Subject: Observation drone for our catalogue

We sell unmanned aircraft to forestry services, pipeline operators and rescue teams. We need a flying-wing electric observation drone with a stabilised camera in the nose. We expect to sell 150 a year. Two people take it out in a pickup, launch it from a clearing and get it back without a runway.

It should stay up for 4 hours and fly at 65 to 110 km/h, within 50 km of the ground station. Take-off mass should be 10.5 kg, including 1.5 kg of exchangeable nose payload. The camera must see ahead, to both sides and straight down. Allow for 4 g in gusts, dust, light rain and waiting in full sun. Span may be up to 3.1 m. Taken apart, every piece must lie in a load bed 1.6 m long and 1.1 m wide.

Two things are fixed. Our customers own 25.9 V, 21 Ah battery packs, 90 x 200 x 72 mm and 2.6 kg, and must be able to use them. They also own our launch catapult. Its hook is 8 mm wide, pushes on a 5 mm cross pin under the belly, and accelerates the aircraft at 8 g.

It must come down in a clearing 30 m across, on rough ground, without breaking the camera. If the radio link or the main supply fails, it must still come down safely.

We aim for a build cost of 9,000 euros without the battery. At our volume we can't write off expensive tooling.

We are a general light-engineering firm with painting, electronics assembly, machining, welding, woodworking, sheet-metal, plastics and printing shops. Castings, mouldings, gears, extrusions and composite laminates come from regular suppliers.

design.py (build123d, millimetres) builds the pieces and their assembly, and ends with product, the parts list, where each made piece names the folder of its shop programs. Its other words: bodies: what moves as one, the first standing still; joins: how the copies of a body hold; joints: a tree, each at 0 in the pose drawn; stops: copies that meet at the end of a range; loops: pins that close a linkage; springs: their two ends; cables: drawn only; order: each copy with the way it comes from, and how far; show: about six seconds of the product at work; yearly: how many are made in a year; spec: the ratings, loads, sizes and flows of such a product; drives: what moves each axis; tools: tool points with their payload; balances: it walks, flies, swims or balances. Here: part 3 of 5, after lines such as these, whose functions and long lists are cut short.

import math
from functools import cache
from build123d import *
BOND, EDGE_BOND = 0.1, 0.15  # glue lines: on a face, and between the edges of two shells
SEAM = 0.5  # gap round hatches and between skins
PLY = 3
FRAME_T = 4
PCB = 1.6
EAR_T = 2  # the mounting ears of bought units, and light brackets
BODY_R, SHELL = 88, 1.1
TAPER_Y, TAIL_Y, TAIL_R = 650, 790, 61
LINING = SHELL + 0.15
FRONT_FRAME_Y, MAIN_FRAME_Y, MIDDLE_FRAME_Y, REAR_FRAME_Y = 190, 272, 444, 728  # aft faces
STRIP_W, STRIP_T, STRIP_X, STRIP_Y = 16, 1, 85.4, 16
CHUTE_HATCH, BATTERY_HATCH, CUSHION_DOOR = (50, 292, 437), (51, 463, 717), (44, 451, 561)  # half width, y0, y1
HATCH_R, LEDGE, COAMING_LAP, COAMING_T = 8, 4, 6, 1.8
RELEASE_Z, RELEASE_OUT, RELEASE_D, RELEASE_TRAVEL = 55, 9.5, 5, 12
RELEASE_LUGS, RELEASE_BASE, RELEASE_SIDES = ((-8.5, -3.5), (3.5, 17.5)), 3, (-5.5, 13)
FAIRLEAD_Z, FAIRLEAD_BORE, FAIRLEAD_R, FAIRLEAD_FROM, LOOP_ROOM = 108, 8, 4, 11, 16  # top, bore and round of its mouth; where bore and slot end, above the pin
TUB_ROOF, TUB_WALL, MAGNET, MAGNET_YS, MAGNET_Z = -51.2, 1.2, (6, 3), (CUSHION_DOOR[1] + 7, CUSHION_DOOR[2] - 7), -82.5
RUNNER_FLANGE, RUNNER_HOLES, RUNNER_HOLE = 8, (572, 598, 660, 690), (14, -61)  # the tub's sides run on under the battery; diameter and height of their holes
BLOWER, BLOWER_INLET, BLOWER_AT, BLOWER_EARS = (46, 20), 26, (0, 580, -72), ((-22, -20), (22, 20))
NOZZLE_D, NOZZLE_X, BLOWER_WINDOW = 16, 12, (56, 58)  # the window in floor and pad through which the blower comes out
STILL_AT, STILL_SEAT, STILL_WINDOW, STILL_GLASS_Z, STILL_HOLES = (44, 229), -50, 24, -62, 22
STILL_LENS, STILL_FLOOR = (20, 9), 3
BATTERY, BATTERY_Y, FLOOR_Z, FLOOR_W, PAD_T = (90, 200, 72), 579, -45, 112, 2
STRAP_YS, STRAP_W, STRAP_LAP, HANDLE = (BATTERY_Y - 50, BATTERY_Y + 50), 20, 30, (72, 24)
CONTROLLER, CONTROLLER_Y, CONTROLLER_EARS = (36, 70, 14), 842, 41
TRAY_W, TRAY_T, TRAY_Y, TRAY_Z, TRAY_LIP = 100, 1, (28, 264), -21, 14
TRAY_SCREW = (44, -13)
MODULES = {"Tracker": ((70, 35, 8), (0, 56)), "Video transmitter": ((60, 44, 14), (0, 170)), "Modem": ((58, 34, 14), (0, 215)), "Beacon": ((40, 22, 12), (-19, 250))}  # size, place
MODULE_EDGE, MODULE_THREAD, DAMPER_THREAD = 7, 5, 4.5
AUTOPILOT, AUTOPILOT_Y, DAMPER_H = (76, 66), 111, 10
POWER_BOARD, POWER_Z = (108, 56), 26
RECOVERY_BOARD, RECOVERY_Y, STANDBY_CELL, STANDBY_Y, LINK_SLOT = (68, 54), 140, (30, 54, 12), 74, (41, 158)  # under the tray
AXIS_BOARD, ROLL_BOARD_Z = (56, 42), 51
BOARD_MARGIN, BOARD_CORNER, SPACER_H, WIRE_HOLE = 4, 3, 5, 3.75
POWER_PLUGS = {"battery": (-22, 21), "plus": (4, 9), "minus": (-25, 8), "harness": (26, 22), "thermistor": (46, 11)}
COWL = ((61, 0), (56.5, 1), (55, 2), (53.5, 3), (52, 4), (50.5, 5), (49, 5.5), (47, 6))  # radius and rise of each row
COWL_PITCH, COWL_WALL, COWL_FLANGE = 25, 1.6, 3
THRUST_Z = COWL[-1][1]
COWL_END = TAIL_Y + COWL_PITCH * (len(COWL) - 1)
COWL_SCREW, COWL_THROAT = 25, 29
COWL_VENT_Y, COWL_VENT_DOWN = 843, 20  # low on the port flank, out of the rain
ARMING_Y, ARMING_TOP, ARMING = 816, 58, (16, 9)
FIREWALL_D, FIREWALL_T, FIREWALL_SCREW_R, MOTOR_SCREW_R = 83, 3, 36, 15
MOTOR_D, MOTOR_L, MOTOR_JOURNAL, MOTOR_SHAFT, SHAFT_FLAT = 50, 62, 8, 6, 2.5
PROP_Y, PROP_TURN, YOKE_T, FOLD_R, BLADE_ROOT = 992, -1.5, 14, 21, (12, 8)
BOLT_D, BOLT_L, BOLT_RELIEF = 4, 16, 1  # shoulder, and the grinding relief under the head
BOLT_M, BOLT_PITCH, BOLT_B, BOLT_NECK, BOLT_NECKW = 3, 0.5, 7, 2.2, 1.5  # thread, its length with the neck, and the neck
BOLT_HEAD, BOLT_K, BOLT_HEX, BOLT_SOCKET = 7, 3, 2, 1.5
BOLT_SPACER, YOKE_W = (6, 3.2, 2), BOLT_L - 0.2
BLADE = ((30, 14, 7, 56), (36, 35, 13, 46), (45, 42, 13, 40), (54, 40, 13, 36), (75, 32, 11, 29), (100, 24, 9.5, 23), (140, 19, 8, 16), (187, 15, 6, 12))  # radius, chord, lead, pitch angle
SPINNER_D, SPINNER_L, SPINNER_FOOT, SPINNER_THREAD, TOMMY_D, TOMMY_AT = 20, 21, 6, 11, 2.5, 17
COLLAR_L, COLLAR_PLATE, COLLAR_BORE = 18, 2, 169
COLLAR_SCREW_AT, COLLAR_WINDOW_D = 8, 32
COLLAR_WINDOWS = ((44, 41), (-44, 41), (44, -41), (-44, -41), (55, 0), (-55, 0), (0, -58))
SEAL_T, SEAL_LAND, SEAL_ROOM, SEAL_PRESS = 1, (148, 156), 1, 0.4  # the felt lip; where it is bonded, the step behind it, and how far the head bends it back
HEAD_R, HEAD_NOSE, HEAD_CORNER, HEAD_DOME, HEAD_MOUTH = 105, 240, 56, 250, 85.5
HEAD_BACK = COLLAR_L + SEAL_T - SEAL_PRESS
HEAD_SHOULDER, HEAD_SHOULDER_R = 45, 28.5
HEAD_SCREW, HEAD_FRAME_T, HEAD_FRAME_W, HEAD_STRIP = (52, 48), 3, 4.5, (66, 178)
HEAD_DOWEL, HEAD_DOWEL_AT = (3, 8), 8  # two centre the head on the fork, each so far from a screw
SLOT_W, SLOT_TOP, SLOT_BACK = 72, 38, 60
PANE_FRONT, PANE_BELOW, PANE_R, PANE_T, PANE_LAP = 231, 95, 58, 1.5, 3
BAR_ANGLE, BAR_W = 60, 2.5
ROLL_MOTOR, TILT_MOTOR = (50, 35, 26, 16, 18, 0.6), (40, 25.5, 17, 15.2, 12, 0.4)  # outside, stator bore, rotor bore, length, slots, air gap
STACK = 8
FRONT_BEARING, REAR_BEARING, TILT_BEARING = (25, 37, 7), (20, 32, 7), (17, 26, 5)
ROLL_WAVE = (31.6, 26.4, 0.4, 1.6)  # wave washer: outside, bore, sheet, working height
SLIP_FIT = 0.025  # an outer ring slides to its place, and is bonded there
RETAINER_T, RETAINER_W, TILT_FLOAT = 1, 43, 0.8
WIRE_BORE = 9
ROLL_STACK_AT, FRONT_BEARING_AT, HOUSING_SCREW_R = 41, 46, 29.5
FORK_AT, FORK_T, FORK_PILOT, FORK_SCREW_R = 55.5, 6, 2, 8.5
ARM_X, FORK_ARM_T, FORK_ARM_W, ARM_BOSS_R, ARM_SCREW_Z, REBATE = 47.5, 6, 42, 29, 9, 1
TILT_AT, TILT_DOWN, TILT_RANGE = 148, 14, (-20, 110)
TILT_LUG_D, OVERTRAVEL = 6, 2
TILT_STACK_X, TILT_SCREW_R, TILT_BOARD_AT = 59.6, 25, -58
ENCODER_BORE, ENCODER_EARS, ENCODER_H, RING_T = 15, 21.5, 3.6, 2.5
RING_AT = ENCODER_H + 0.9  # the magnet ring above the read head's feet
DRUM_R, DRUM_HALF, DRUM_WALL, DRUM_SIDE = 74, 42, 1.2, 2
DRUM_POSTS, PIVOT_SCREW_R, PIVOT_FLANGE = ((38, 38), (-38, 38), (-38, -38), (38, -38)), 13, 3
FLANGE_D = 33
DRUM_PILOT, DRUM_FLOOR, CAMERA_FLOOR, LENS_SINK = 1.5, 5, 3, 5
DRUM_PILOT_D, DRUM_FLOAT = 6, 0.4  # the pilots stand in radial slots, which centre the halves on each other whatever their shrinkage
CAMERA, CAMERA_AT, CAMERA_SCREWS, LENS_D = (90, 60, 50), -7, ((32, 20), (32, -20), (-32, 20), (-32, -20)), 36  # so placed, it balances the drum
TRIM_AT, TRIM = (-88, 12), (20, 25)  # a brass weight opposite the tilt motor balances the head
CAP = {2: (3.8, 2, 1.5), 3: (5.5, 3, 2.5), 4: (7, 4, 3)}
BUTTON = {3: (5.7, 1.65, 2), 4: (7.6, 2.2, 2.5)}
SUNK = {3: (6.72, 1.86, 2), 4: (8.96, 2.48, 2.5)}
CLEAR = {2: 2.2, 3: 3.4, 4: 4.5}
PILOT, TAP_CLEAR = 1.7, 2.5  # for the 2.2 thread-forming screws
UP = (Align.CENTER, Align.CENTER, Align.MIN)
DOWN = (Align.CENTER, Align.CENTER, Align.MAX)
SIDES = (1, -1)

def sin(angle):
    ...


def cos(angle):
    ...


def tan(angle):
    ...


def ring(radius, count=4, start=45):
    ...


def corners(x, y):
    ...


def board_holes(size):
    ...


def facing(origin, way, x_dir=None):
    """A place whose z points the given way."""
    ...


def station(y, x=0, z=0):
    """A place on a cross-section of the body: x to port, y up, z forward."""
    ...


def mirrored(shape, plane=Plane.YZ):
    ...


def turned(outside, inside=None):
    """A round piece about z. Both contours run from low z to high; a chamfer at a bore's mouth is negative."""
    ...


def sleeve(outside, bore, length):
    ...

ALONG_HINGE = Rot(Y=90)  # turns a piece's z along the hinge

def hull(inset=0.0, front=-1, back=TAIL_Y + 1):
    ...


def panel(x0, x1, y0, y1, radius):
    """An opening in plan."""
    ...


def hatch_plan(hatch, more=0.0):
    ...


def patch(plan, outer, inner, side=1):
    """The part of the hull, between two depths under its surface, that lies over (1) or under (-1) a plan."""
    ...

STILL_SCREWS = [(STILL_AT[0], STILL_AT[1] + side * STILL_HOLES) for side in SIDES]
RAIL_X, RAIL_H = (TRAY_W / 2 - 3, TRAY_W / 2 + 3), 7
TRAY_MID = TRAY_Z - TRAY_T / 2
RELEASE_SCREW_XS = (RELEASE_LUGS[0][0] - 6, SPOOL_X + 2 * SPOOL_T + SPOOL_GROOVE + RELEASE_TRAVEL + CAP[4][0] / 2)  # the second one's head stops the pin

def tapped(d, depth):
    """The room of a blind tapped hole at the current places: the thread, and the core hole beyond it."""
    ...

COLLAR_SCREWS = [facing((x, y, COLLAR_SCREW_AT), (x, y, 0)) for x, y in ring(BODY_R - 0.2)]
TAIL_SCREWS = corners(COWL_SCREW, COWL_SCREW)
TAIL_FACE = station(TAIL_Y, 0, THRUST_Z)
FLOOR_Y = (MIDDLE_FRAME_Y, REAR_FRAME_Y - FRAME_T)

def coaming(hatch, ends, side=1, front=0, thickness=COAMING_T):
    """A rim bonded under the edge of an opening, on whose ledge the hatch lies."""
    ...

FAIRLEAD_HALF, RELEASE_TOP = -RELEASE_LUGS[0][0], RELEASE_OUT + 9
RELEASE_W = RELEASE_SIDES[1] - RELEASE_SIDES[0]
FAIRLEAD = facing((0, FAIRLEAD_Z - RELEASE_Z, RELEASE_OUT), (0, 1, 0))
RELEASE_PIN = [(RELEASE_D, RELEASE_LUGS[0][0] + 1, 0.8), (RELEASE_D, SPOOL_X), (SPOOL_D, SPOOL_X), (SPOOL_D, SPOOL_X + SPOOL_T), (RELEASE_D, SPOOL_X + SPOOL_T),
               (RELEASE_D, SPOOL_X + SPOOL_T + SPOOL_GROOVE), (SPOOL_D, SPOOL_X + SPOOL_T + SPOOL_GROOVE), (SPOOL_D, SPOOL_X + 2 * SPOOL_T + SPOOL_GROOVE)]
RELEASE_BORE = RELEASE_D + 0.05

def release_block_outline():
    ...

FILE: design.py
def make_release_block():
    """The riser's loop lies on the pin between the lugs. It leaves by the fairlead's bell mouth, which stands above the hatch's hinge,
    so that the opening shock astern goes into the middle frame. It is 40 ahead of the centre of gravity, which offsets the wing's drag in the descent: the aircraft comes down level."""
    depth = FAIRLEAD.position.Y - FAIRLEAD_FROM
    with BuildPart() as block:
        extrude(release_block_outline(), amount=RELEASE_TOP)
        for x, away in ((RELEASE_LUGS[0][0], Align.MAX), (RELEASE_LUGS[1][1], Align.MIN)):
            with Locations((x, 0, RELEASE_BASE)):
                Box(2 * RELEASE_W, 3 * RELEASE_W, RELEASE_TOP, align=(away, Align.CENTER, Align.MIN), mode=Mode.SUBTRACT)
        with BuildSketch(Plane.XY.offset(RELEASE_BASE)):
            SlotOverall(2 * LOOP_ROOM, 2 * RELEASE_LUGS[1][0], rotation=90)
        extrude(amount=RELEASE_TOP, mode=Mode.SUBTRACT)
        with Locations(FAIRLEAD):
            add(turned([(0.02, -depth - FAIRLEAD_BORE / 2 / tan(70)), (FAIRLEAD_BORE, -depth), (FAIRLEAD_BORE, 0)]), mode=Mode.SUBTRACT)
        fillet(block.edges().filter_by(GeomType.CIRCLE).sort_by(Axis.Y)[-1], FAIRLEAD_R)
        with Locations(Pos(0, 0, RELEASE_OUT) * ALONG_HINGE):
            Cylinder(RELEASE_BORE / 2, 60, mode=Mode.SUBTRACT)
        with Locations(*[(x, 0, RELEASE_BASE) for x in RELEASE_SCREW_XS]):
            Hole(CLEAR[4] / 2)
    return block.part


def make_release_pin():
    return turned(RELEASE_PIN)


# ---------------------------------------------------------------- air cushion and still camera

TUB = (CUSHION_DOOR[0] - LEDGE, CUSHION_DOOR[1] + LEDGE + 8, CUSHION_DOOR[2] - LEDGE - 8)
CUSHION_Y = (TUB[1] + TUB[2]) / 2  # 35 behind the centre of gravity, toward the battery
BLOWER_SCREWS = [(BLOWER_AT[0] + x, BLOWER_AT[1] + y) for x, y in BLOWER_EARS]
NOZZLE = facing((NOZZLE_X, TUB[2] + BOND - BLOWER_AT[1], BLOWER[1] / 2), (0, -1, 0))  # its mouth, from the blower's place


def make_cushion_tub():
    """Its sides run on from frame to frame, and carry the battery's floor on the belly that the cushion bears against."""
    half, y0, y1 = TUB
    side_x, top, ends = half + BOND + TUB_WALL, FLOOR_Z - PLY - BOND, (FLOOR_Y[0] + BOND, FLOOR_Y[1] - BOND)
    with BuildPart() as tub:
        with BuildSketch(Plane.XY.offset(TUB_ROOF + TUB_WALL)):
            add(panel(-side_x, side_x, y0 - BOND - TUB_WALL, y1 + BOND + TUB_WALL, 1))
        extrude(amount=-BODY_R)
        for width, height in ((TUB_WALL, BODY_R), (RUNNER_FLANGE, top - TUB_ROOF - TUB_WALL)):
            with Locations(*[(side * (side_x - width / 2), sum(ends) / 2, top) for side in SIDES]):
                Box(width, ends[1] - ends[0], height, align=DOWN)
        with Locations((0, y1 + TUB_WALL, BLOWER_AT[2])):
            Box(2 * side_x, BLOWER_AT[1] + BLOWER[0] / 2 + 3 - y1, TUB_WALL, align=(Align.CENTER, Align.MIN, Align.MAX))  # the blower's shelf
        with Locations(*[(0, y, MAGNET_Z + BOND + 4.5) for y in MAGNET_YS]):
            Box(14, 9.5, BODY_R, align=DOWN)
        add(hull(LINING + 1), mode=Mode.INTERSECT)
        add(coaming(CUSHION_DOOR, (CUSHION_DOOR[1] - COAMING_LAP, CUSHION_DOOR[2] + COAMING_LAP), -1, 8))
        for side in SIDES:
            add(patch(panel(side * side_x - RUNNER_FLANGE / 2, side * side_x + RUNNER_FLANGE / 2, CUSHION_DOOR[2], ends[1], 1), LINING, LINING + TUB_WALL, -1))
        with BuildSketch(Plane.XY.offset(TUB_ROOF)):
            add(panel(-half - BOND, half + BOND, y0 - BOND, y1 + BOND, 1))
        extrude(amount=-BODY_R, mode=Mode.SUBTRACT)
        with Locations(*[(0, y, TUB_ROOF + TUB_WALL) for y in STRAP_YS]):
            Box(2 * BODY_R, STRAP_W + 5, PLY, align=UP, mode=Mode.SUBTRACT)  # the straps pass here
        with Locations(*[Pos(0, y, RUNNER_HOLE[1]) * ALONG_HINGE for y in RUNNER_HOLES]):
            Cylinder(RUNNER_HOLE[0] / 2, 2 * side_x + 1, mode=Mode.SUBTRACT)  # for the blower's air and lead
        with Locations(*[(0, y, MAGNET_Z + BOND) for y in MAGNET_YS]):
            Cylinder(4.5, 10, align=DOWN, mode=Mode.SUBTRACT)
            Cylinder(MAGNET[0] / 2 + BOND, MAGNET[1], align=UP, mode=Mode.SUBTRACT)
        with Locations(*[(x, y, BLOWER_AT[2]) for x, y in BLOWER_SCREWS]):
            Cylinder(3, 6, align=DOWN)
            Hole(PILOT / 2, 5.5)
        with Locations(Pos(BLOWER_AT) * NOZZLE):
            Cylinder(NOZZLE_D / 2 + 0.3, 4 * TUB_WALL, mode=Mode.SUBTRACT)
    return tub.part


def make_cushion_door():
    with BuildPart() as door:
        add(patch(hatch_plan(CUSHION_DOOR, -SEAM), 0, SHELL, -1))
        with Locations(*[(0, y, MAGNET_Z) for y in MAGNET_YS]):
            Cylinder(4.2, BODY_R + MAGNET_Z - 0.6, align=DOWN)
            Hole(MAGNET[0] / 2 + BOND, MAGNET[1] + BOND)
    return door.part


CUSHION_H = 24


def make_air_cushion():
    with BuildPart() as bag:  # folded; its elastic neck is bonded to the tub's wall, and the blower's nozzle plugs into it
        Box(2 * TUB[0] - 2, TUB[2] - TUB[1], CUSHION_H, align=DOWN)
        fillet(bag.edges(), 3)
    return bag.part


def make_blower():
    with BuildPart() as blower:
        Cylinder(BLOWER[0] / 2, BLOWER[1], align=UP)
        with Locations(NOZZLE):
            Cylinder(NOZZLE_D / 2, -NOZZLE.position.Y, align=DOWN)
            Hole(NOZZLE_D / 2 - 1, 8)
        with BuildSketch():
            for x, y in BLOWER_EARS:
                SlotCenterPoint((x * 0.8, y * 0.8), (x, y), 7)
            with Locations(*BLOWER_EARS):
                Circle(TAP_CLEAR / 2, mode=Mode.SUBTRACT)
        extrude(amount=EAR_T)
        with Locations((0, 0, BLOWER[1])):
            Hole(BLOWER_INLET / 2, 3)
            Cylinder(7, 3, align=DOWN)
    return blower.part


def make_camera_cradle():
    """The camera slides in from inboard, and is screwed from under the belly."""
    with BuildPart() as cradle:
        with Locations((*STILL_AT, STILL_SEAT)):
            Box(36, 2 * STILL_HOLES + 14, 2, align=DOWN)
            Cylinder(STILL_WINDOW / 2 + 4, BODY_R, align=DOWN)
        with Locations(*[(x, y, STILL_SEAT) for x, y in STILL_SCREWS]):
            Cylinder(6.5, BODY_R, align=DOWN)
            Hole(CLEAR[3] / 2, STILL_FLOOR)
            with Locations((0, 0, -STILL_FLOOR)):
                Cylinder(3.25, BODY_R, align=DOWN, mode=Mode.SUBTRACT)
        add(hull(LINING), mode=Mode.INTERSECT)
        with Locations((*STILL_AT, STILL_SEAT)):
            CounterBoreHole(STILL_WINDOW / 2, STILL_WINDOW / 2 + 2.2, STILL_SEAT - STILL_GLASS_Z)
            Box(STILL_WINDOW, STILL_LENS[0] + 2, STILL_LENS[1] + SEAM, align=(Align.MAX, Align.CENTER, Align.MAX), mode=Mode.SUBTRACT)
    return cradle.part


def make_still_window():
    return sleeve(STILL_WINDOW + 3.5, 0, 2)


def make_still_camera():
    with BuildPart() as camera:
        Box(38, 54, 21, align=UP)
        fillet(camera.edges().filter_by(Axis.Z), 3)
        with Locations((0, STILL_HOLES), (0, -STILL_HOLES)):
            Cylinder(1.5, 6, align=UP, mode=Mode.SUBTRACT)
        Cylinder(STILL_LENS[0] / 2, STILL_LENS[1], align=DOWN)
    return camera.part


# ---------------------------------------------------------------- avionics

TRAY_BEND_R = 1
TRAY_FRONT = TRAY_Y[0] + TRAY_T  # the lip's aft face, which lies on the rails' ends
AUTOPILOT_HOLES = [(x, AUTOPILOT_Y + y) for x, y in board_holes(AUTOPILOT)]
MODULE_SCREWS = [(x + side * (size[0] / 2 - MODULE_EDGE), y) for size, (x, y) in MODULES.values() for side in SIDES]
BACKUP_CELL, BACKUP_AT = (34, 20, 8), (22, 250)
RECOVERY_HOLES = [(x, RECOVERY_Y + y) for x, y in board_holes(RECOVERY_BOARD)]
STANDOFF_D, STANDOFF_L = 4.2, 6


def link_slot():
    with BuildSketch() as slot:
        with Locations(LINK_SLOT):
            RectangleRounded(8, 25, 2)  # the plug of the recovery board's lead passes here
    return slot.sketch


def make_tray():
    with BuildPart() as tray:
        with BuildSketch(Plane.YZ):
            with BuildLine():
                FilletPolyline((TRAY_Y[1], TRAY_MID), (TRAY_Y[0] + TRAY_T / 2, TRAY_MID), (TRAY_Y[0] + TRAY_T / 2, TRAY_MID + TRAY_LIP), radius=TRAY_BEND_R + TRAY_T / 2)
            trace(line_width=TRAY_T)
        extrude(amount=TRAY_W / 2, both=True)
        with Locations(*[(x, y, TRAY_Z) for x, y in AUTOPILOT_HOLES + MODULE_SCREWS]):
            Hole(CLEAR[3] / 2, 2)
        with Locations(*[(x, y, TRAY_Z) for x, y in RECOVERY_HOLES]):
            Hole(STANDOFF_D / 2, 2)
        extrude(link_slot(), amount=TRAY_Z - 2 * TRAY_T, mode=Mode.SUBTRACT)
        with Locations(*[station(TRAY_Y[0], side * TRAY_SCREW[0], TRAY_SCREW[1]) for side in SIDES]):
            Hole(CLEAR[3] / 2, 2)
    return tray.part

@cache
def make_port_rail():
    length = MAIN_FRAME_Y - FRAME_T - BOND - TRAY_FRONT
    with BuildPart() as rail:
        with BuildSketch(Plane(station(TRAY_FRONT))):
            with Locations((sum(RAIL_X) / 2, TRAY_MID)):
                Rectangle(RAIL_X[1] - RAIL_X[0], RAIL_H)
        extrude(amount=-length)
        with BuildSketch(Plane(station(TRAY_FRONT))):  # foot on the lower shell
            Polygon((RAIL_X[1] - 1, TRAY_MID - 3), (BODY_R, TRAY_MID - 18), (BODY_R, TRAY_MID - 6), (RAIL_X[1] - 1, TRAY_MID + 3), align=None)
        extrude(amount=-4)
        with BuildSketch(Plane(station(TRAY_FRONT))):
            with Locations((TRAY_SCREW[0] - 4, TRAY_SCREW[1] + 4)):
                Rectangle(RAIL_X[1] - TRAY_SCREW[0] + 4, 10, align=(Align.MIN, Align.MAX))
        extrude(amount=-8)
        add(hull(LINING), mode=Mode.INTERSECT)
        with Locations((0, TRAY_FRONT, TRAY_MID)):
            Box(TRAY_W + 0.6, 2 * length + 2, TRAY_T + 0.5, mode=Mode.SUBTRACT)
            Box(TRAY_W + 0.6, 3, 4, mode=Mode.SUBTRACT)  # lead-in, and room for the tray's bend
        with Locations(station(TRAY_FRONT, *TRAY_SCREW)):
            Hole(2, 7)
    return rail.part


def make_starboard_rail():
    return mirrored(make_port_rail())


def module(size):
    """A cased unit with two M3 holes in its base and a plug socket at each end."""
    with BuildPart() as case:
        Box(*size, align=UP)
        fillet(case.edges().filter_by(Axis.Z), 2)
        with Locations(*[(side * (size[0] / 2 - MODULE_EDGE), 0, 0) for side in SIDES]):
            Cylinder(1.5, MODULE_THREAD, align=UP, mode=Mode.SUBTRACT)
        with Locations(*[(side * size[0] / 2, 0, size[2] / 2) for side in SIDES]):
            Box(6, 10, 4, mode=Mode.SUBTRACT)
        if size[2] > 12:
            with Locations((0, 0, size[2])):
                with GridLocations(5, 1, size[0] // 5 - 2, 1):
                    Box(3, size[1], 4, mode=Mode.SUBTRACT)  # cooling ribs
    return case.part


def make_backup_cell():
    with BuildPart() as cell:
        Box(*BACKUP_CELL, align=UP)
        fillet(cell.edges().filter_by(Axis.X), 2)
    return cell.part


def make_standby_cell():
    with BuildPart() as cell:
        Box(*STANDBY_CELL, align=UP)
        fillet(cell.edges().filter_by(Axis.Y), 2)
    return cell.part


def make_cell_pad():
    with BuildPart() as pad:
        with BuildSketch():
            RectangleRounded(BACKUP_CELL[0] + 2, BACKUP_CELL[1] + 2, 3)
        extrude(amount=PAD_T)
    return pad.part


def make_damper():
    with BuildPart() as damper:
        add(turned([(7, 0), (7, 1.5), (6, 3), (6, DAMPER_H - 3), (7, DAMPER_H - 1.5), (7, DAMPER_H)]))
        with Locations((0, 0, 0), (0, 0, DAMPER_H)):
            Cylinder(1.5, 2 * DAMPER_THREAD, mode=Mode.SUBTRACT)
    return damper.part


def board(size):
    with BuildPart() as bare:
        with BuildSketch():
            RectangleRounded(*size, BOARD_CORNER)
            with Locations(*board_holes(size)):
                Circle(1.6, mode=Mode.SUBTRACT)
        extrude(amount=PCB)
    return bare.part


def make_autopilot_board():
    return board(AUTOPILOT)


def make_power_board():
    with BuildPart() as bare:
        add(board(POWER_BOARD))
        with Locations(POWER_PLUGS["plus"], POWER_PLUGS["minus"]):
            Hole(WIRE_HOLE / 2)
    return bare.part


def make_recovery_board():
    return board(RECOVERY_BOARD)


def make_axis_board():
    return board(AXIS_BOARD)


# ---------------------------------------------------------------- tail and propeller

FIREWALL = facing((0, COWL_END, THRUST_Z), (0, 1, 0), (1, 0, 0))
FIREWALL_SCREWS, MOTOR_SCREWS = ring(FIREWALL_SCREW_R, start=0), ring(MOTOR_SCREW_R)
PROPELLER = facing((0, PROP_Y, THRUST_Z), (0, 1, 0), (1, 0, 0)) * Rot(Z=PROP_TURN)
BLADES = [PROPELLER * Rot(Z=turn) * Pos(FOLD_R, 0, 0) for turn in (0, 180)]
YOKE_FLOOR, YOKE_END = FOLD_R - BLADE_ROOT[0] / 2 - 0.1, FOLD_R + 6
YOKE_SLOT, YOKE_CORNER, YOKE_BORE, PIVOT_BORE = BLADE_ROOT[1] + 0.1, 2.2, MOTOR_SHAFT + 0.02, BOLT_D + 0.05
SHAFT_END = PROP_Y + YOKE_T / 2 + 9 - COWL_END
SHAFT_SHOULDER = PROP_Y - YOKE_T / 2 - COWL_END  # takes the thrust; the spinner clamps the yoke against it


def cowl_body(inset):
    return Solid.make_loft([Wire.make_circle(r - inset, Plane((0, TAIL_Y + k * COWL_PITCH, z), x_dir=(0, 0, -1), z_dir=(0, 1, 0))) for k, (r, z) in enumerate(COWL)])


def make_tail_cowl():
    end = 2 * COWL[-1][0]
    with BuildPart() as cowl:
        add(cowl_body(0))
        with BuildPart(mode=Mode.SUBTRACT):
            add(cowl_body(COWL_WALL))
            split(bisect_by=Plane(TAIL_FACE).offset(-COWL_FLANGE), keep=Keep.BOTTOM)
            split(bisect_by=Plane(FIREWALL).offset(-2), keep=Keep.BOTTOM)
            with Locations(FIREWALL):
                with PolarLocations(FIREWALL_SCREW_R - 4, 4):
                    Box(20, 8, 9, align=(Align.MIN, Align.CENTER, Align.MAX), mode=Mode.SUBTRACT)  # bosses
            with Locations((0, ARMING_Y, ARMING_TOP - 16)):
                Box(ARMING[0] + 4, ARMING[1] + 4, 30, align=UP, mode=Mode.SUBTRACT)
        with BuildSketch(Plane(FIREWALL * Rot(X=90))):  # the rounded lip round the firewall
            with BuildLine():
                Polyline((end / 2 - 4, 5), (FIREWALL_D / 2 + 0.2, 5), (FIREWALL_D / 2 + 0.2, 0), (end / 2, 0))
                RadiusArc((end / 2, 0), (end / 2 - 4, 5), -5.5)
            make_face()
        revolve(axis=Axis(FIREWALL.position, (0, 1, 0)))
        with BuildSketch(Plane(FIREWALL)):
            Circle(FIREWALL_D / 2 - 1.5)
            with PolarLocations(FIREWALL_SCREW_R - 4, 4):
                Rectangle(20, 8, align=(Align.MIN, Align.CENTER), mode=Mode.SUBTRACT)
        extrude(amount=-2.5, mode=Mode.SUBTRACT)
        with Locations(FIREWALL):
            with Locations(*FIREWALL_SCREWS):
                Hole(2, 7)
        with Locations(TAIL_FACE):
            Cylinder(COWL_THROAT + 2, 8, mode=Mode.SUBTRACT)
            with Locations(*TAIL_SCREWS):
                Cylinder(CLEAR[3] / 2, 8, mode=Mode.SUBTRACT)
        with Locations((0, ARMING_Y, ARMING_TOP - 20)):
            Box(ARMING[0] + 2 * BOND, ARMING[1] + 2 * BOND, 30, align=UP, mode=Mode.SUBTRACT)
        with BuildSketch(Plane((0, COWL_VENT_Y, 0), x_dir=(0, 1, 0), z_dir=(cos(COWL_VENT_DOWN), 0, -sin(COWL_VENT_DOWN))).offset(40)):  # cooling air comes in here
            with GridLocations(1, 8, 1, 5):
                SlotOverall(28, 4)
        extrude(amount=30, mode=Mode.SUBTRACT)
    return cowl.part


def make_arming_socket():
    with BuildPart() as socket:
        Box(*ARMING, 16, align=DOWN)
        Box(ARMING[0] - 2, ARMING[1] - 2, 8, align=DOWN, mode=Mode.SUBTRACT)
    return socket.part


def make_arming_plug():
    with BuildPart() as plug:
        Box(*ARMING, 7, align=UP)
        fillet(plug.edges().group_by(Axis.Z)[-1], 2)
        Box(ARMING[0] - 2, ARMING[1] - 2 + 0.06, 7.5, align=DOWN)  # the grip of its spring contacts
    return plug.part


def make_firewall():
    with BuildPart() as wall:
        with BuildSketch():
            Circle(FIREWALL_D / 2)
            Circle(6, mode=Mode.SUBTRACT)
            with Locations(*FIREWALL_SCREWS):
                Circle(CLEAR[3] / 2, mode=Mode.SUBTRACT)
            with Locations(*MOTOR_SCREWS):
                Circle(CLEAR[4] / 2, mode=Mode.SUBTRACT)
            for turn in (20, 110, 200, 290):
                SlotArc(CenterArc((0, 0), 30, turn + 8, 34, mode=Mode.PRIVATE), 14, mode=Mode.SUBTRACT)  # cooling air leaves here
        extrude(amount=FIREWALL_T)
    return wall.part


def make_motor_stator():
    with BuildPart() as stator:
        add(turned([(43, 6 - MOTOR_L), (43, -14), (16, -14), (16, -10), (MOTOR_D, -10), (MOTOR_D, 0, 1.5)], [(MOTOR_JOURNAL + 0.1, 6 - MOTOR_L), (MOTOR_JOURNAL + 0.1, 0)]))
        with Locations((0, 0, -35)):
            with PolarLocations(18, 12):
                Box(12, 1.5, 42, mode=Mode.SUBTRACT)  # between the coils
        with Locations(*MOTOR_SCREWS):
            Hole(2, 7)
        with PolarLocations(19, 4):
            Hole(3.5, 10)
    return stator.part


def make_motor_bell():
    with BuildPart() as bell:
        add(turned([(MOTOR_D, -MOTOR_L, 3), (MOTOR_D, -11)], [(0, -MOTOR_L), (0, 4 - MOTOR_L), (44, 4 - MOTOR_L), (44, -11)]))
        with Locations((0, 0, 4 - MOTOR_L)):
            with PolarLocations(14, 6):
                Hole(4.5, 5)
            Cylinder(MOTOR_SHAFT / 2, MOTOR_L - 4 + SHAFT_END, align=UP)
            Cylinder(MOTOR_JOURNAL / 2, MOTOR_L - 4 + SHAFT_SHOULDER, align=UP)
        with Locations(*[(0, side * (SHAFT_FLAT + MOTOR_SHAFT / 2), PROP_Y - COWL_END) for side in SIDES]):
            Box(MOTOR_SHAFT, MOTOR_SHAFT, 6, mode=Mode.SUBTRACT)  # flats for the set screws
    return bell.part


def make_controller():
    with BuildPart() as unit:
        Box(*CONTROLLER, align=UP)
        with Locations((0, 0, CONTROLLER[2])):
            with GridLocations(4, 1, 8, 1):
                Box(2.4, CONTROLLER[1], 8, mode=Mode.SUBTRACT)
        with BuildSketch():
            SlotCenterToCenter(2 * CONTROLLER_EARS, 10, rotation=90)
            with Locations((0, CONTROLLER_EARS), (0, -CONTROLLER_EARS)):
                Circle(CLEAR[3] / 2, mode=Mode.SUBTRACT)
        extrude(amount=EAR_T)
    return unit.part


def make_yoke():
    """Its z runs aft along the shaft; the blades' pivots lie along y."""
    with BuildPart() as yoke:
        with BuildSketch(Plane.XZ):
            RectangleRounded(2 * YOKE_END, YOKE_T, 4)
        extrude(amount=YOKE_W / 2, both=True)
        with Locations(*[(side * (YOKE_FLOOR + 10), 0, 0) for side in SIDES]):
            with BuildPart(mode=Mode.PRIVATE) as slot:
                Box(20, YOKE_SLOT, 2 * YOKE_T)
                fillet(slot.edges().filter_by(Axis.Z), YOKE_CORNER)
            add(slot.part, mode=Mode.SUBTRACT)
        Hole(YOKE_BORE / 2)
        with Locations(Rot(X=90)):
            Hole(2)  # set screws
            with Locations((FOLD_R, 0), (-FOLD_R, 0)):
                Hole(PIVOT_BORE / 2)
    return yoke.part


def blade_section(radius, chord, lead, pitch):
    ahead, face = Vector(0, cos(pitch), -sin(pitch)), Vector(0, -sin(pitch), -cos(pitch))
    nose = Vector(radius - FOLD_R, 0, 0) + ahead * lead
    depth = 0.06 * chord + 60 / radius
    points = [nose - ahead * chord * u + face * depth * v for u, v in ((1, 0), (0.7, 0.5), (0.3, 0.7), (0, 0), (0.3, -0.3), (0.7, -0.2))]
    return Wire([Edge.make_spline(points, periodic=True, parameters=range(len(points) + 1))])


def make_blade():
    """Folds aft about y. The square heel stops it open, the shank's side stops it folded."""
    half = BLADE_ROOT[0] / 2
    with BuildPart() as blade:
        with BuildSketch(Plane.XZ):
            with BuildLine():
                Polyline((-half, 0), (-half, -half), (9, -half), (15, -3), (15, 3), (9, half), (0, half))
                RadiusArc((0, half), (-half, 0), -half)
            make_face()
        extrude(amount=BLADE_ROOT[1] / 2, both=True)
        chamfer(blade.edges().group_by(Axis.Y)[0] + blade.edges().group_by(Axis.Y)[-1], 1.3)
        add(Solid.make_loft([blade_section(*row) for row in BLADE], ruled=True))
        with Locations(Rot(X=90)):
            Hole(PIVOT_BORE / 2)
    return blade.part


def make_blade_screw():
    with BuildPart() as screw:
        add(turned([(BOLT_M, -BOLT_B, 0.6 * BOLT_PITCH), (BOLT_M, -BOLT_NECKW), (BOLT_NECK, -BOLT_NECKW), (BOLT_NECK, 0), (BOLT_D, 0, 0.1), (BOLT_D, BOLT_L - BOLT_RELIEF),
                    (BOLT_D - 0.2, BOLT_L - BOLT_RELIEF), (BOLT_D - 0.2, BOLT_L), (BOLT_HEAD, BOLT_L), (BOLT_HEAD, BOLT_L + BOLT_K, 0.3)]))
        with Locations((0, 0, BOLT_L + BOLT_K)):
            add(key_socket(BOLT_HEX, BOLT_SOCKET), mode=Mode.SUBTRACT)
    return screw.part


def make_spinner():
    with BuildPart() as spinner:
        with BuildSketch(Plane.XZ):
            with BuildLine():
                Polyline((2, SPINNER_L), (0, SPINNER_L), (0, 0), (SPINNER_D / 2, 0), (SPINNER_D / 2, SPINNER_FOOT))
                TangentArc((SPINNER_D / 2, SPINNER_FOOT), (2, SPINNER_L), tangent=(0, 1))
            make_face()
        revolve(axis=Axis.Z)
        add(turned([(MOTOR_SHAFT, 0), (MOTOR_SHAFT, SPINNER_THREAD), (5, SPINNER_THREAD), (5, SPINNER_THREAD + 2.5), (0.02, SPINNER_THREAD + 4)]), mode=Mode.SUBTRACT)
        with Locations(Pos(0, 0, TOMMY_AT) * Rot(X=90)):
            Hole(TOMMY_D / 2)  # for the bar that tightens it
    return spinner.part


# ---------------------------------------------------------------- turret: roll joint; z runs forward from the mounting face

TURRET = station(0)
COLLAR_BACK = COLLAR_L - COLLAR_PLATE
REAR_BEARING_AT = COLLAR_L + ROLL_WAVE[3]
COLLAR_HUB = REAR_BEARING_AT + REAR_BEARING[2] + 0.3
COLLAR_PILOT = COLLAR_L + 3
COLLAR_RIM, COLLAR_RIM_BORE = (COLLAR_BACK - SEAL_ROOM, COLLAR_L - SEAL_ROOM), 150  # the plate's rim is set back under the seal's lip
COLLAR = ([(2 * BODY_R, 0, 0.4), (2 * BODY_R, COLLAR_RIM[1], 0.4), (SEAL_LAND[1], COLLAR_RIM[1]), (SEAL_LAND[1], COLLAR_L), (ROLL_MOTOR[0], COLLAR_L),
           (ROLL_MOTOR[0], COLLAR_PILOT, 0.5), (37, COLLAR_PILOT), (37, COLLAR_HUB, 0.4)],
          [(COLLAR_BORE, 0, -0.8), (COLLAR_BORE, COLLAR_RIM[0]), (COLLAR_RIM_BORE, COLLAR_RIM[0]), (COLLAR_RIM_BORE, COLLAR_BACK), (26, COLLAR_BACK), (26, COLLAR_L),
           (REAR_BEARING[1] + SLIP_FIT, COLLAR_L), (REAR_BEARING[1] + SLIP_FIT, COLLAR_HUB, -0.4)])
HOUSING_SCREWS = ring(HOUSING_SCREW_R)
ENCODER_SCREWS = [(side * ENCODER_EARS, 0) for side in SIDES]
ROLL_BOARD_HOLES = [(x, ROLL_BOARD_Z + y) for x, y in board_holes(AXIS_BOARD)]
ROLL_LEADS, ROLL_LEADS_D = (0, ENCODER_EARS), 5
KEY = facing((0, -BODY_R, COLLAR_SCREW_AT), (0, -1, 0))


def make_collar():
    with BuildPart() as collar:
        add(turned(*COLLAR))
        for places, d in ((COLLAR_WINDOWS, COLLAR_WINDOW_D), (HOUSING_SCREWS, CLEAR[3]), (ENCODER_SCREWS, 3), (ROLL_BOARD_HOLES, STANDOFF_D), ([ROLL_LEADS], ROLL_LEADS_D)):
            with Locations(*[(x, y, COLLAR_HUB) for x, y in places]):
                Hole(d / 2, COLLAR_HUB - COLLAR_RIM[0] + 1)
        with Locations(*COLLAR_SCREWS):
            CounterSinkHole(CLEAR[4] / 2, SUNK[4][0] / 2, 6, 90)
        with Locations(KEY):
            Hole(1.5, 6)
    return collar.part


def make_lead_bush():
    return sleeve(ROLL_LEADS_D - BOND, 3.5, COLLAR_PILOT - COLLAR_BACK + 1)


def make_sweep_seal():
    """A thin lip that wipes the head's routed back face against dust, so that the mouth's size and centring don't matter.
    It is drawn free. It touches from 0.4 further forward to 0.6 further aft than the head stands, and drags 0.03 N m, 0.08 at most."""
    return sleeve(2 * BODY_R, SEAL_LAND[0], SEAL_T)


HOUSING_END = FRONT_BEARING_AT + FRONT_BEARING[2] + 1.5
ROLL_HOUSING = ([(66, COLLAR_L, 0.4), (66, COLLAR_L + 5, 0.4), (53, COLLAR_L + 5), (53, FRONT_BEARING_AT + 1.5, 0.4), (41, FRONT_BEARING_AT + 1.5), (41, HOUSING_END, 0.4)],
                [(ROLL_MOTOR[0] + 0.05, COLLAR_L, -0.5), (ROLL_MOTOR[0] + 0.05, ROLL_STACK_AT), (48, ROLL_STACK_AT), (48, FRONT_BEARING_AT), (FRONT_BEARING[1] + SLIP_FIT, FRONT_BEARING_AT, 0.4),
                 (FRONT_BEARING[1] + SLIP_FIT, HOUSING_END - 1.5), (32, HOUSING_END - 1.5), (32, HOUSING_END)])


def make_roll_housing():
    with BuildPart() as housing:
        add(turned(*ROLL_HOUSING))
        with Locations(*[(x, y, COLLAR_L + 5) for x, y in HOUSING_SCREWS]):
            Hole(1.5, 5)
    return housing.part


ROLL_RING_AT = COLLAR_BACK - RING_AT
ROLL_SHAFT_ENDS = (ROLL_RING_AT - RING_T, FORK_AT + FORK_PILOT)
ROLL_SHAFT = ([(ENCODER_BORE - 0.03, ROLL_SHAFT_ENDS[0], 0.3), (ENCODER_BORE - 0.03, ROLL_RING_AT), (REAR_BEARING[0], ROLL_RING_AT, 0.5), (REAR_BEARING[0], REAR_BEARING_AT + REAR_BEARING[2]),
               (23, REAR_BEARING_AT + REAR_BEARING[2]), (23, ROLL_STACK_AT - STACK - 3), (ROLL_MOTOR[2] - 0.03, ROLL_STACK_AT - STACK - 3, 0.5), (ROLL_MOTOR[2] - 0.03, ROLL_STACK_AT + 2),
               (28.5, ROLL_STACK_AT + 2), (28.5, FRONT_BEARING_AT), (FRONT_BEARING[0], FRONT_BEARING_AT), (FRONT_BEARING[0], ROLL_SHAFT_ENDS[1], 0.5)],
              [(WIRE_BORE, ROLL_SHAFT_ENDS[0], -0.3), (WIRE_BORE, ROLL_SHAFT_ENDS[1], -0.3)])
FORK_SCREWS, FORK_THREAD = ring(FORK_SCREW_R), 8


def make_roll_shaft():
    with BuildPart() as shaft:
        add(turned(*ROLL_SHAFT))
        with Locations(*[(x, y, ROLL_SHAFT_ENDS[1]) for x, y in FORK_SCREWS]):
            add(tapped(3, FORK_THREAD), mode=Mode.SUBTRACT)
    return shaft.part


def stator_stack(motor):
    outside, bore, _, _, slots, _ = motor
    with BuildPart() as stack:
        add(sleeve(outside, bore, STACK))
        with PolarLocations(bore / 2, slots):
            Box(2.4, 1.2, STACK, align=UP, mode=Mode.SUBTRACT)
    return stack.part


def windings(motor):
    outside, bore, _, length, slots, _ = motor
    tall = (length - STACK) / 2
    with BuildPart() as coils:
        with Locations((0, 0, -tall), (0, 0, STACK)):
            add(sleeve(outside - 3.2, bore + 2.6, tall))
        with Locations((0, 0, -tall), (0, 0, STACK + tall)):
            with PolarLocations((outside + bore) / 4, slots):
                Box(10, 0.8, 1.5 * tall, mode=Mode.SUBTRACT)
    return coils.part


def rotor(motor):
    _, stator_bore, bore, _, slots, gap = motor
    with BuildPart() as magnets:
        with Locations((0, 0, -2)):
            add(sleeve(stator_bore - 2 * gap, bore, STACK + 4))
            with PolarLocations(stator_bore / 2 - gap, slots + 2):
                Box(4, 0.5, STACK + 4, align=UP, mode=Mode.SUBTRACT)
    return magnets.part


def inner_ring(size):
    return sleeve(size[0] + 0.32 * (size[1] - size[0]), size[0], size[2])


def outer_ring(size):
    return sleeve(size[1], size[0] + 0.32 * (size[1] - size[0]) + 0.45, size[2])


def wave_washer(size):
    outside, bore, sheet, high = size
    wave = (high - sheet) / 2
    rims = [Edge.make_spline([(d / 2 * cos(a), d / 2 * sin(a), wave + wave * cos(3 * a)) for a in range(0, 360, 10)], periodic=True) for d in (bore, outside)]
    with BuildPart() as spring:
        extrude(Face.make_surface_from_curves(*rims), amount=sheet, dir=(0, 0, 1))
    return spring.part


def make_encoder_head():
    with BuildPart() as head:
        with BuildSketch(Plane.XY.offset(ENCODER_H - PCB)):
            SlotCenterToCenter(2 * ENCODER_EARS, 9)
            Circle(16)
            Circle(11, mode=Mode.SUBTRACT)
        extrude(amount=PCB)
        with Locations(*ENCODER_SCREWS):
            Cylinder(3, ENCODER_H, align=UP)
            Cylinder(1.6, ENCODER_H, align=UP, mode=Mode.SUBTRACT)
        with Locations((0, -13, ENCODER_H)):
            Box(6, 3, 0.6, align=UP)  # the sensor
    return head.part


def make_encoder_ring():
    return sleeve(29, ENCODER_BORE, RING_T)


SLIP_RING_D, SLIP_RING_L, BRIDGE_H = 12.5, 18, 8
AFT = facing((0, 0, COLLAR_BACK), (0, 0, -1), (1, 0, 0))  # on the collar's aft face


def make_slip_ring_bridge():
    with BuildPart() as bridge:
        with BuildSketch(Plane.XY.offset(BRIDGE_H - EAR_T)):
            SlotCenterToCenter(2 * ENCODER_EARS, 9)
            Circle(12)
        extrude(amount=EAR_T)
        with Locations(*ENCODER_SCREWS):
            Cylinder(3.5, BRIDGE_H, align=UP)
            Cylinder(CLEAR[3] / 2, BRIDGE_H, align=UP, mode=Mode.SUBTRACT)
        Cylinder(SLIP_RING_D / 2 + BOND, 20, mode=Mode.SUBTRACT)
    return bridge.part


def make_slip_ring_case():
    return turned([(22, -1.5), (22, 0), (SLIP_RING_D, 0), (SLIP_RING_D, SLIP_RING_L, 1)], [(6.1, -1.5), (6.1, 8), (0, 8), (0, SLIP_RING_L)])


def make_slip_ring_rotor():
    return turned([(WIRE_BORE - BOND, -8, 0.4), (WIRE_BORE - BOND, -1.6), (6, -1.6), (6, 7.9)])


# ---------------------------------------------------------------- turret: fork and tilt joint

ARM_ROOT = FORK_AT + FORK_T - REBATE
ARM_L = TILT_AT - ARM_ROOT
ARM_SCREWS, HEAD_SCREWS, ARM_THREAD = corners(ARM_X + FORK_ARM_T / 2, ARM_SCREW_Z), corners(*HEAD_SCREW), 8
HEAD_DOWELS = [(side * HEAD_SCREW[0], side * (HEAD_SCREW[1] - HEAD_DOWEL_AT)) for side in SIDES]
TILT = facing((0, -TILT_AT, 0), (1, 0, 0), (0, -1, 0))  # z to port, x forward
DRUM = TILT * Rot(Z=TILT_DOWN)  # x along the line of sight
FLIP = Rot(X=180)  # from the port side of either to the starboard one
TILT_SCREWS = ring(TILT_SCREW_R)
ARM_ENCODER_SCREWS = [(y, x) for x, y in ENCODER_SCREWS]
TILT_BOARD_HOLES = [(TILT_BOARD_AT + x, y) for x, y in board_holes(AXIS_BOARD)]
ARM_OUT, ARM_SHOULDER = ARM_X + FORK_ARM_T, 23
FORK_BORE, TILT_SEAT = FRONT_BEARING[0] + SLIP_FIT, TILT_BEARING[1] + SLIP_FIT
ARM_TAPS = [facing((-ARM_L, side * ARM_SCREW_Z, FORK_ARM_T / 2), (-1, 0, 0)) for side in SIDES]


def fork_base_outline():
    with BuildSketch() as outline:
        Rectangle(2 * HEAD_SCREW[0], 30)
        with Locations(*[(side * (HEAD_SCREW[0] - 1), 0) for side in SIDES]):
            SlotOverall(2 * HEAD_SCREW[1] + 14, 14, rotation=90)
        fillet([v for v in outline.vertices() if abs(abs(v.Y) - 15) < 0.01], 6)
    return outline.sketch


def make_fork_base():
    with BuildPart() as base:
        extrude(fork_base_outline(), amount=FORK_T)
        with Locations(*[(side * (ARM_X + 10), 0, FORK_T) for side in SIDES]):
            Box(20, 4 * HEAD_SCREW[1], 2 * REBATE, mode=Mode.SUBTRACT)  # the arms stand against these steps
        Cylinder(FORK_BORE / 2, FORK_PILOT, align=UP, mode=Mode.SUBTRACT)
        for places, d in ((FORK_SCREWS + ARM_SCREWS + HEAD_SCREWS, CLEAR[3]), (HEAD_DOWELS, HEAD_DOWEL[0]), ([(0, 0)], WIRE_BORE)):
            with Locations(*places):
                Hole(d / 2)
    return base.part


def fork_arm_outline():
    with BuildSketch() as outline:
        Rectangle(ARM_L, FORK_ARM_W, align=(Align.MAX, Align.CENTER))
        Circle(ARM_BOSS_R)
        fillet([v for v in outline.vertices() if -ARM_BOSS_R < v.X < 0], 8)
    return outline.sketch


def fork_arm_window():
    return panel(14 - ARM_L, -28, -12, 12, 6)


def make_fork_arm():
    with BuildPart() as arm:
        extrude(fork_arm_outline(), amount=FORK_ARM_T)
        extrude(fork_arm_window(), amount=FORK_ARM_T, mode=Mode.SUBTRACT)
        Cylinder(TILT_SEAT / 2, TILT_BEARING[2], align=UP, mode=Mode.SUBTRACT)
        Hole(ARM_SHOULDER / 2)
        with Locations(*TILT_SCREWS, *ARM_ENCODER_SCREWS, *TILT_BOARD_HOLES):
            Hole(1.5)
        with Locations(*ARM_TAPS):
            add(tapped(3, ARM_THREAD), mode=Mode.SUBTRACT)
    return arm.part


def make_bearing_retainer():
    """Holds the starboard bearing's outer ring against the shoulder of its seat."""
    with BuildPart() as retainer:
        with BuildSketch():
            RectangleRounded(RETAINER_W, RETAINER_W, 4)
            Circle(ARM_SHOULDER / 2, mode=Mode.SUBTRACT)
            with Locations(*TILT_SCREWS):
                Circle(CLEAR[3] / 2, mode=Mode.SUBTRACT)
        extrude(amount=RETAINER_T)
    return retainer.part


TILT_HOUSING_END, TILT_FLANGE = TILT_STACK_X + STACK + 4.4, 2.5
TILT_HOUSING = ([(ARM_SHOULDER - 0.03, ARM_OUT - 0.8), (ARM_SHOULDER - 0.03, ARM_OUT), (2 * ARM_BOSS_R, ARM_OUT, 0.3), (2 * ARM_BOSS_R, ARM_OUT + TILT_FLANGE, 0.3), (43, ARM_OUT + TILT_FLANGE), (43, TILT_HOUSING_END, 0.3)],
                [(20.5, ARM_OUT - 0.8), (20.5, ARM_OUT + 1.5), (38, ARM_OUT + 1.5), (38, TILT_STACK_X), (TILT_MOTOR[0] + 0.05, TILT_STACK_X), (TILT_MOTOR[0] + 0.05, TILT_HOUSING_END, -0.4)])


def make_tilt_housing():
    with BuildPart() as housing:
        add(turned(*TILT_HOUSING))
        with Locations(*[(x, y, ARM_OUT + TILT_FLANGE) for x, y in TILT_SCREWS]):
            Hole(CLEAR[3] / 2, TILT_FLANGE)
    return housing.part


PIVOT_PILOT, PIVOT_SCREWS = 13, ring(PIVOT_SCREW_R, 3, 0)
TILT_RING_AT = ARM_OUT + RING_AT


def pivot_contours(shoulder, beyond):
    """A pivot: pilot in the drum, flange, shoulder for the bearing, journal, and what lies beyond."""
    start = DRUM_HALF - DRUM_SIDE
    outside = [(PIVOT_PILOT, start, 0.3), (PIVOT_PILOT, DRUM_HALF), (FLANGE_D, DRUM_HALF, 0.3), (FLANGE_D, DRUM_HALF + PIVOT_FLANGE, 0.3), (19.5, DRUM_HALF + PIVOT_FLANGE), (19.5, shoulder), (TILT_BEARING[0], shoulder), *beyond]
    return outside, [(WIRE_BORE, start, -0.3), (WIRE_BORE, beyond[-1][1], -0.3)]


def spacer_contours(start, end):
    """Between a bearing's inner ring and what is bonded on the pivot beyond it."""
    return [(19.5, start), (19.5, end)], [(TILT_BEARING[0] + BOND, start), (TILT_BEARING[0] + BOND, end)]


MOTOR_PIVOT = pivot_contours(ARM_X - TILT_FLOAT, [(TILT_BEARING[0], ARM_OUT), (TILT_MOTOR[2] - 0.03, ARM_OUT + 1), (TILT_MOTOR[2] - 0.03, TILT_STACK_X + STACK + 2.4, 0.4)])
ENCODER_PIVOT = pivot_contours(ARM_X, [(TILT_BEARING[0], TILT_RING_AT - SEAM, 0.3), (ENCODER_BORE - 0.03, TILT_RING_AT - SEAM), (ENCODER_BORE - 0.03, TILT_RING_AT + RING_T, 0.3)])
ROTOR_SPACER = spacer_contours(ARM_X + TILT_BEARING[2] - TILT_FLOAT, TILT_STACK_X - 2)
ENCODER_SPACER = spacer_contours(ARM_X + TILT_BEARING[2], TILT_RING_AT)  # it alone sets the encoder's air gap


def pivot(contours):
    with BuildPart() as shaft:
        add(turned(*contours))
        with Locations(*[(x, y, DRUM_HALF + PIVOT_FLANGE) for x, y in PIVOT_SCREWS]):
            Hole(1.5, PIVOT_FLANGE)
    return shaft.part


def make_motor_pivot():
    return pivot(MOTOR_PIVOT)


def make_encoder_pivot():
    return pivot(ENCODER_PIVOT)


PIVOT_LINER = (DRUM_HALF - DRUM_SIDE - 1, TILT_RING_AT + RING_T + 1)


def make_pivot_liner():
    return sleeve(WIRE_BORE - BOND, WIRE_BORE - 1, PIVOT_LINER[1] - PIVOT_LINER[0])  # keeps the camera's leads from chafing


def make_rotor_spacer():
    return turned(*ROTOR_SPACER)


def make_encoder_spacer():
    return turned(*ENCODER_SPACER)


CAMERA_HOLES = [(CAMERA_AT + x, y) for x, y in CAMERA_SCREWS]
LENS_FRONT = DRUM_R - 2
TILT_STOP = (0, -ENCODER_EARS)  # a screw's head on the port arm, which keeps the unpowered drum from winding up its leads
LUG_CLEAR = OVERTRAVEL + 2 * math.degrees(math.asin((CAP[3][0] + TILT_LUG_D) / 4 / ENCODER_EARS))
TILT_LUGS = [ring(ENCODER_EARS, 1, -90 - limit + way * LUG_CLEAR)[0] for limit, way in zip(TILT_RANGE, SIDES)]


def drum_half():
    """A zone of a ball, so that it passes the head's mouth."""
    with BuildPart() as half:
        Sphere(DRUM_R)
        Box(2 * DRUM_R, 2 * DRUM_R, DRUM_HALF, align=UP, mode=Mode.INTERSECT)
        with BuildPart(mode=Mode.SUBTRACT):
            Sphere(DRUM_R - DRUM_WALL)
            Box(2 * DRUM_R, 2 * DRUM_R, 2 * (DRUM_HALF - DRUM_SIDE), mode=Mode.INTERSECT)
        with Locations(ALONG_HINGE * Pos(0, 0, DRUM_R / 2)):
            Cylinder(LENS_D / 2 + SEAM, DRUM_R, align=UP, mode=Mode.SUBTRACT)
        with Locations(*DRUM_POSTS):
            Cylinder(4.2, DRUM_HALF, align=UP)
        Hole(PIVOT_PILOT / 2 + BOND)
        with Locations(*PIVOT_SCREWS):
            Hole(CLEAR[3] / 2)
    return half.part


def make_port_drum():
    with BuildPart() as drum:
        add(drum_half())
        with Locations(*DRUM_POSTS):
            Cylinder(2, 8, align=UP, mode=Mode.SUBTRACT)
        with Locations(*[(x, y, DRUM_HALF) for x, y in CAMERA_HOLES]):
            Cylinder(4.4, DRUM_HALF - CAMERA[2] / 2, align=DOWN)
            CounterBoreHole(CLEAR[3] / 2, 3.1, DRUM_HALF - CAMERA[2] / 2 - CAMERA_FLOOR, DRUM_HALF)
        with Locations(*[(x, y, DRUM_HALF) for x, y in TILT_LUGS]):
            Cylinder(TILT_LUG_D / 2, ARM_X - DRUM_HALF - 1, align=UP)
        with Locations(*DRUM_POSTS):
            Cylinder(DRUM_PILOT_D / 2, DRUM_PILOT, align=DOWN)  # pilots in the other half
            Cylinder(2, DRUM_PILOT, align=DOWN, mode=Mode.SUBTRACT)
    return drum.part


def make_starboard_drum():
    with BuildPart() as drum:
        add(drum_half())
        with Locations(*[(x, y, DRUM_HALF) for x, y in DRUM_POSTS]):
            CounterBoreHole(CLEAR[3] / 2, 3.1, DRUM_HALF - DRUM_FLOOR)
        with BuildSketch():
            with PolarLocations(math.hypot(*DRUM_POSTS[0]), len(DRUM_POSTS), 45):
                SlotCenterToCenter(DRUM_FLOAT, DRUM_PILOT_D + 2 * BOND)
        extrude(amount=DRUM_PILOT + 2 * BOND, mode=Mode.SUBTRACT)
    return drum.part


def make_camera():
    with BuildPart() as camera:
        with Locations((CAMERA_AT, 0, 0)):
            Box(*CAMERA)
        fillet(camera.edges().filter_by(Axis.X), 3)
        with Locations(ALONG_HINGE * Pos(0, 0, LENS_FRONT)):
            Cylinder(LENS_D / 2, LENS_FRONT - CAMERA_AT, align=DOWN)
            CounterSinkHole(LENS_D / 2 - 5, LENS_D / 2 - 2, LENS_SINK, 120)
        with Locations(*[(x, y, CAMERA[2] / 2) for x, y in CAMERA_HOLES]):
            Hole(1.5, 6)
    return camera.part


def make_lens():
    with BuildPart() as lens:
        Cylinder(LENS_D / 2 - 5, 4.5, align=UP)
        with Locations((0, 0, 4.5 - 40)):
            Sphere(40, mode=Mode.INTERSECT)
    return lens.part


def make_motion_sensor():
    with BuildPart() as sensor:
        Box(22, 22, 5, align=UP)
        fillet(sensor.edges().filter_by(Axis.Z), 2)
    return sensor.part


# ---------------------------------------------------------------- turret: head and window; in the body's frame

def head_body(inset):
    """Its shoulder runs on past the back of the head."""
    lean = math.degrees(math.asin((HEAD_R - HEAD_CORNER) / (HEAD_DOME - HEAD_CORNER)))  # where the dome meets the corner
    with BuildPart() as body:
        with BuildSketch():
            with BuildLine():
                dome = CenterArc((0, HEAD_DOME - HEAD_NOSE), HEAD_DOME - inset, -90, lean)
                corner = JernArc(dome @ 1, dome % 1, HEAD_CORNER - inset, 90 - lean)
                shoulder = CenterArc((HEAD_R - HEAD_SHOULDER_R, -HEAD_SHOULDER), HEAD_SHOULDER_R - inset, 0, 78)
                Line(corner @ 1, shoulder @ 0)
                Polyline(shoulder @ 1, (0, (shoulder @ 1).Y), dome @ 0)
            make_face()
        revolve(axis=Axis.Y)
    return body.part


PANE_BEND = (PANE_R - PANE_FRONT, PANE_R - PANE_BELOW)  # y, z of its axis
SLOT_ENDS = (SLOT_TOP - SLOT_W / 2, -SLOT_BACK - SLOT_W / 2)  # z and y of the round ends' centres


def window_band(more):
    """The room that the window's band cuts out of the nose and the chin."""
    width = SLOT_W + 2 * more
    with BuildPart() as band:
        with BuildSketch(Plane(station(-PANE_FRONT + 20))):
            with Locations((0, SLOT_ENDS[0] - HEAD_R)):
                SlotCenterToCenter(2 * HEAD_R, width, rotation=90)
        extrude(amount=HEAD_R)
        with BuildSketch(Plane.XY.offset(PANE_BEND[1] + 5)):
            with Locations((0, SLOT_ENDS[1] - HEAD_R)):
                SlotCenterToCenter(2 * HEAD_R, width, rotation=90)
        extrude(amount=-HEAD_R)
    return band.part


def behind_pane(inset):
    """All that lies behind and above the window's outer face."""
    with BuildPart() as room:
        with BuildSketch(Plane.YZ):
            with Locations((inset - PANE_FRONT, inset - PANE_BELOW)):
                Rectangle(2 * HEAD_NOSE, 3 * HEAD_R, align=Align.MIN)
            fillet(vertices().group_by(Axis.X)[0].sort_by(Axis.Y)[0], PANE_R - inset)
        extrude(amount=HEAD_R + 5, both=True)
    return room.part


@cache
def make_port_head_shell():
    with BuildPart() as shell:
        add(head_body(0))
        add(head_body(SHELL), mode=Mode.SUBTRACT)
        split(bisect_by=Plane(station(-HEAD_BACK)))
        split(bisect_by=Plane.YZ.offset(EDGE_BOND / 2))
        add(window_band(0), mode=Mode.SUBTRACT)
        with Locations(station(-HEAD_BACK)):
            Cylinder(HEAD_MOUTH, 6, mode=Mode.SUBTRACT)
    return shell.part


def make_starboard_head_shell():
    return mirrored(make_port_head_shell())

def make_window_frame():
    """Lines the opening down to the bent pane, and carries the two bars across it."""
    with BuildPart() as opening:
        add(window_band(0))
        with Locations((0, -PANE_FRONT - BOND, 0), Pos(0, *PANE_BEND) * Rot(X=BAR_ANGLE) * Pos(0, -PANE_R - BOND, 0)):
            Box(2 * SLOT_W, 1.5, BAR_W, align=(Align.CENTER, Align.MAX, Align.CENTER), mode=Mode.SUBTRACT)
    with BuildPart() as seat:
        add(behind_pane(-BOND))
        Box(SLOT_W + 2 * PANE_LAP + 0.6, 4 * HEAD_NOSE, 4 * HEAD_R, mode=Mode.INTERSECT)
    with BuildPart() as frame:
        add(head_body(LINING))
        add(window_band(PANE_LAP + 2), mode=Mode.INTERSECT)
        add(behind_pane(PANE_T), mode=Mode.SUBTRACT)
        add(seat.part, mode=Mode.SUBTRACT)
        add(opening.part, mode=Mode.SUBTRACT)
    return frame.part


def head_frame_outline():
    inner = HEAD_R - LINING - HEAD_FRAME_W
    with BuildSketch() as opening:
        Circle(inner)
        for x, y in HEAD_SCREWS:
            SlotCenterPoint((1.5 * x, 1.5 * y), (x, y), 8, mode=Mode.SUBTRACT)  # ears
        for x, y in HEAD_DOWELS:
            SlotCenterPoint((x, y + math.copysign(HEAD_DOWEL_AT / 2, y)), (x, y), 8, mode=Mode.SUBTRACT)
        SlotCenterPoint((1.5 * TRIM_AT[0], 1.5 * TRIM_AT[1]), TRIM_AT, 14, mode=Mode.SUBTRACT)
        fillet([v for v in opening.vertices() if math.hypot(v.X, v.Y) > inner - BOND and abs(v.Y) > 1], 4)
    with BuildSketch() as outline:
        Circle(HEAD_R - LINING)
        add(opening.sketch, mode=Mode.SUBTRACT)
        with Locations((0, -HEAD_R)):
            Rectangle(SLOT_W, HEAD_R, mode=Mode.SUBTRACT)  # the window frame ends here
    return outline.sketch


DOWEL_BORE = HEAD_DOWEL[0] + 0.05


def make_head_frame():
    """It is bonded into the shells in a jig that stands on their routed back face and centres their mouth on its dowel holes."""
    with BuildPart() as frame:
        extrude(head_frame_outline(), amount=HEAD_FRAME_T)
        with Locations(*HEAD_SCREWS):
            Hole(1.5)
        with Locations(*HEAD_DOWELS):
            Hole(DOWEL_BORE / 2)
        with Locations(TRIM_AT):
            Hole(2)
    return frame.part


TRIM_WEIGHT = ([(TRIM[0], 0, 0.5), (*TRIM, 0.5)], [(CLEAR[4], 0), (CLEAR[4], TRIM[1])])


def make_trim_weight():
    return turned(*TRIM_WEIGHT)


def make_head_strip():
    with BuildPart() as strip:
        with BuildSketch():
            RectangleRounded(HEAD_STRIP[1] - HEAD_STRIP[0], STRIP_W, 2, align=(Align.MIN, Align.CENTER))
        extrude(amount=STRIP_T)
    return strip.part


def make_window():
    with BuildPart() as pane:
        add(behind_pane(0))
        add(behind_pane(PANE_T), mode=Mode.SUBTRACT)
        add(window_band(PANE_LAP), mode=Mode.INTERSECT)
    return pane.part


# ---------------------------------------------------------------- standard parts

def key_socket(across, depth):
    with BuildPart() as socket:
        with BuildSketch():
            RegularPolygon(across / 2, 6, major_radius=False)
        extrude(amount=-depth)
    return socket.part


def socket_screw(contour, top, key, depth):
    with BuildPart() as screw:
        add(turned(contour))
        with Locations((0, 0, top)):
            add(key_socket(key, depth), mode=Mode.SUBTRACT)
    return screw.part


@cache
def cap_screw(d, length):
    head, high, key = CAP[d]
    return socket_screw([(d, -length, 0.12 * d), (d, 0), (head, 0), (head, high, 0.08 * d)], high, key, 0.55 * high)


@cache
def button_screw(d, length):
    head, high, key = BUTTON[d]
    return socket_screw([(d, -length, 0.12 * d), (d, 0), (head, 0), (head, 0.15 * high), (0.91 * head, 0.4 * high), (0.7 * head, 0.75 * high), (0.45 * head, high)], high, key, 0.6 * high)


@cache
def sunk_screw(d, length):
    head, high, key = SUNK[d]
    return socket_screw([(d, -length, 0.1 * d), (d, -high), (head, 0)], 0, key, 0.7 * high)
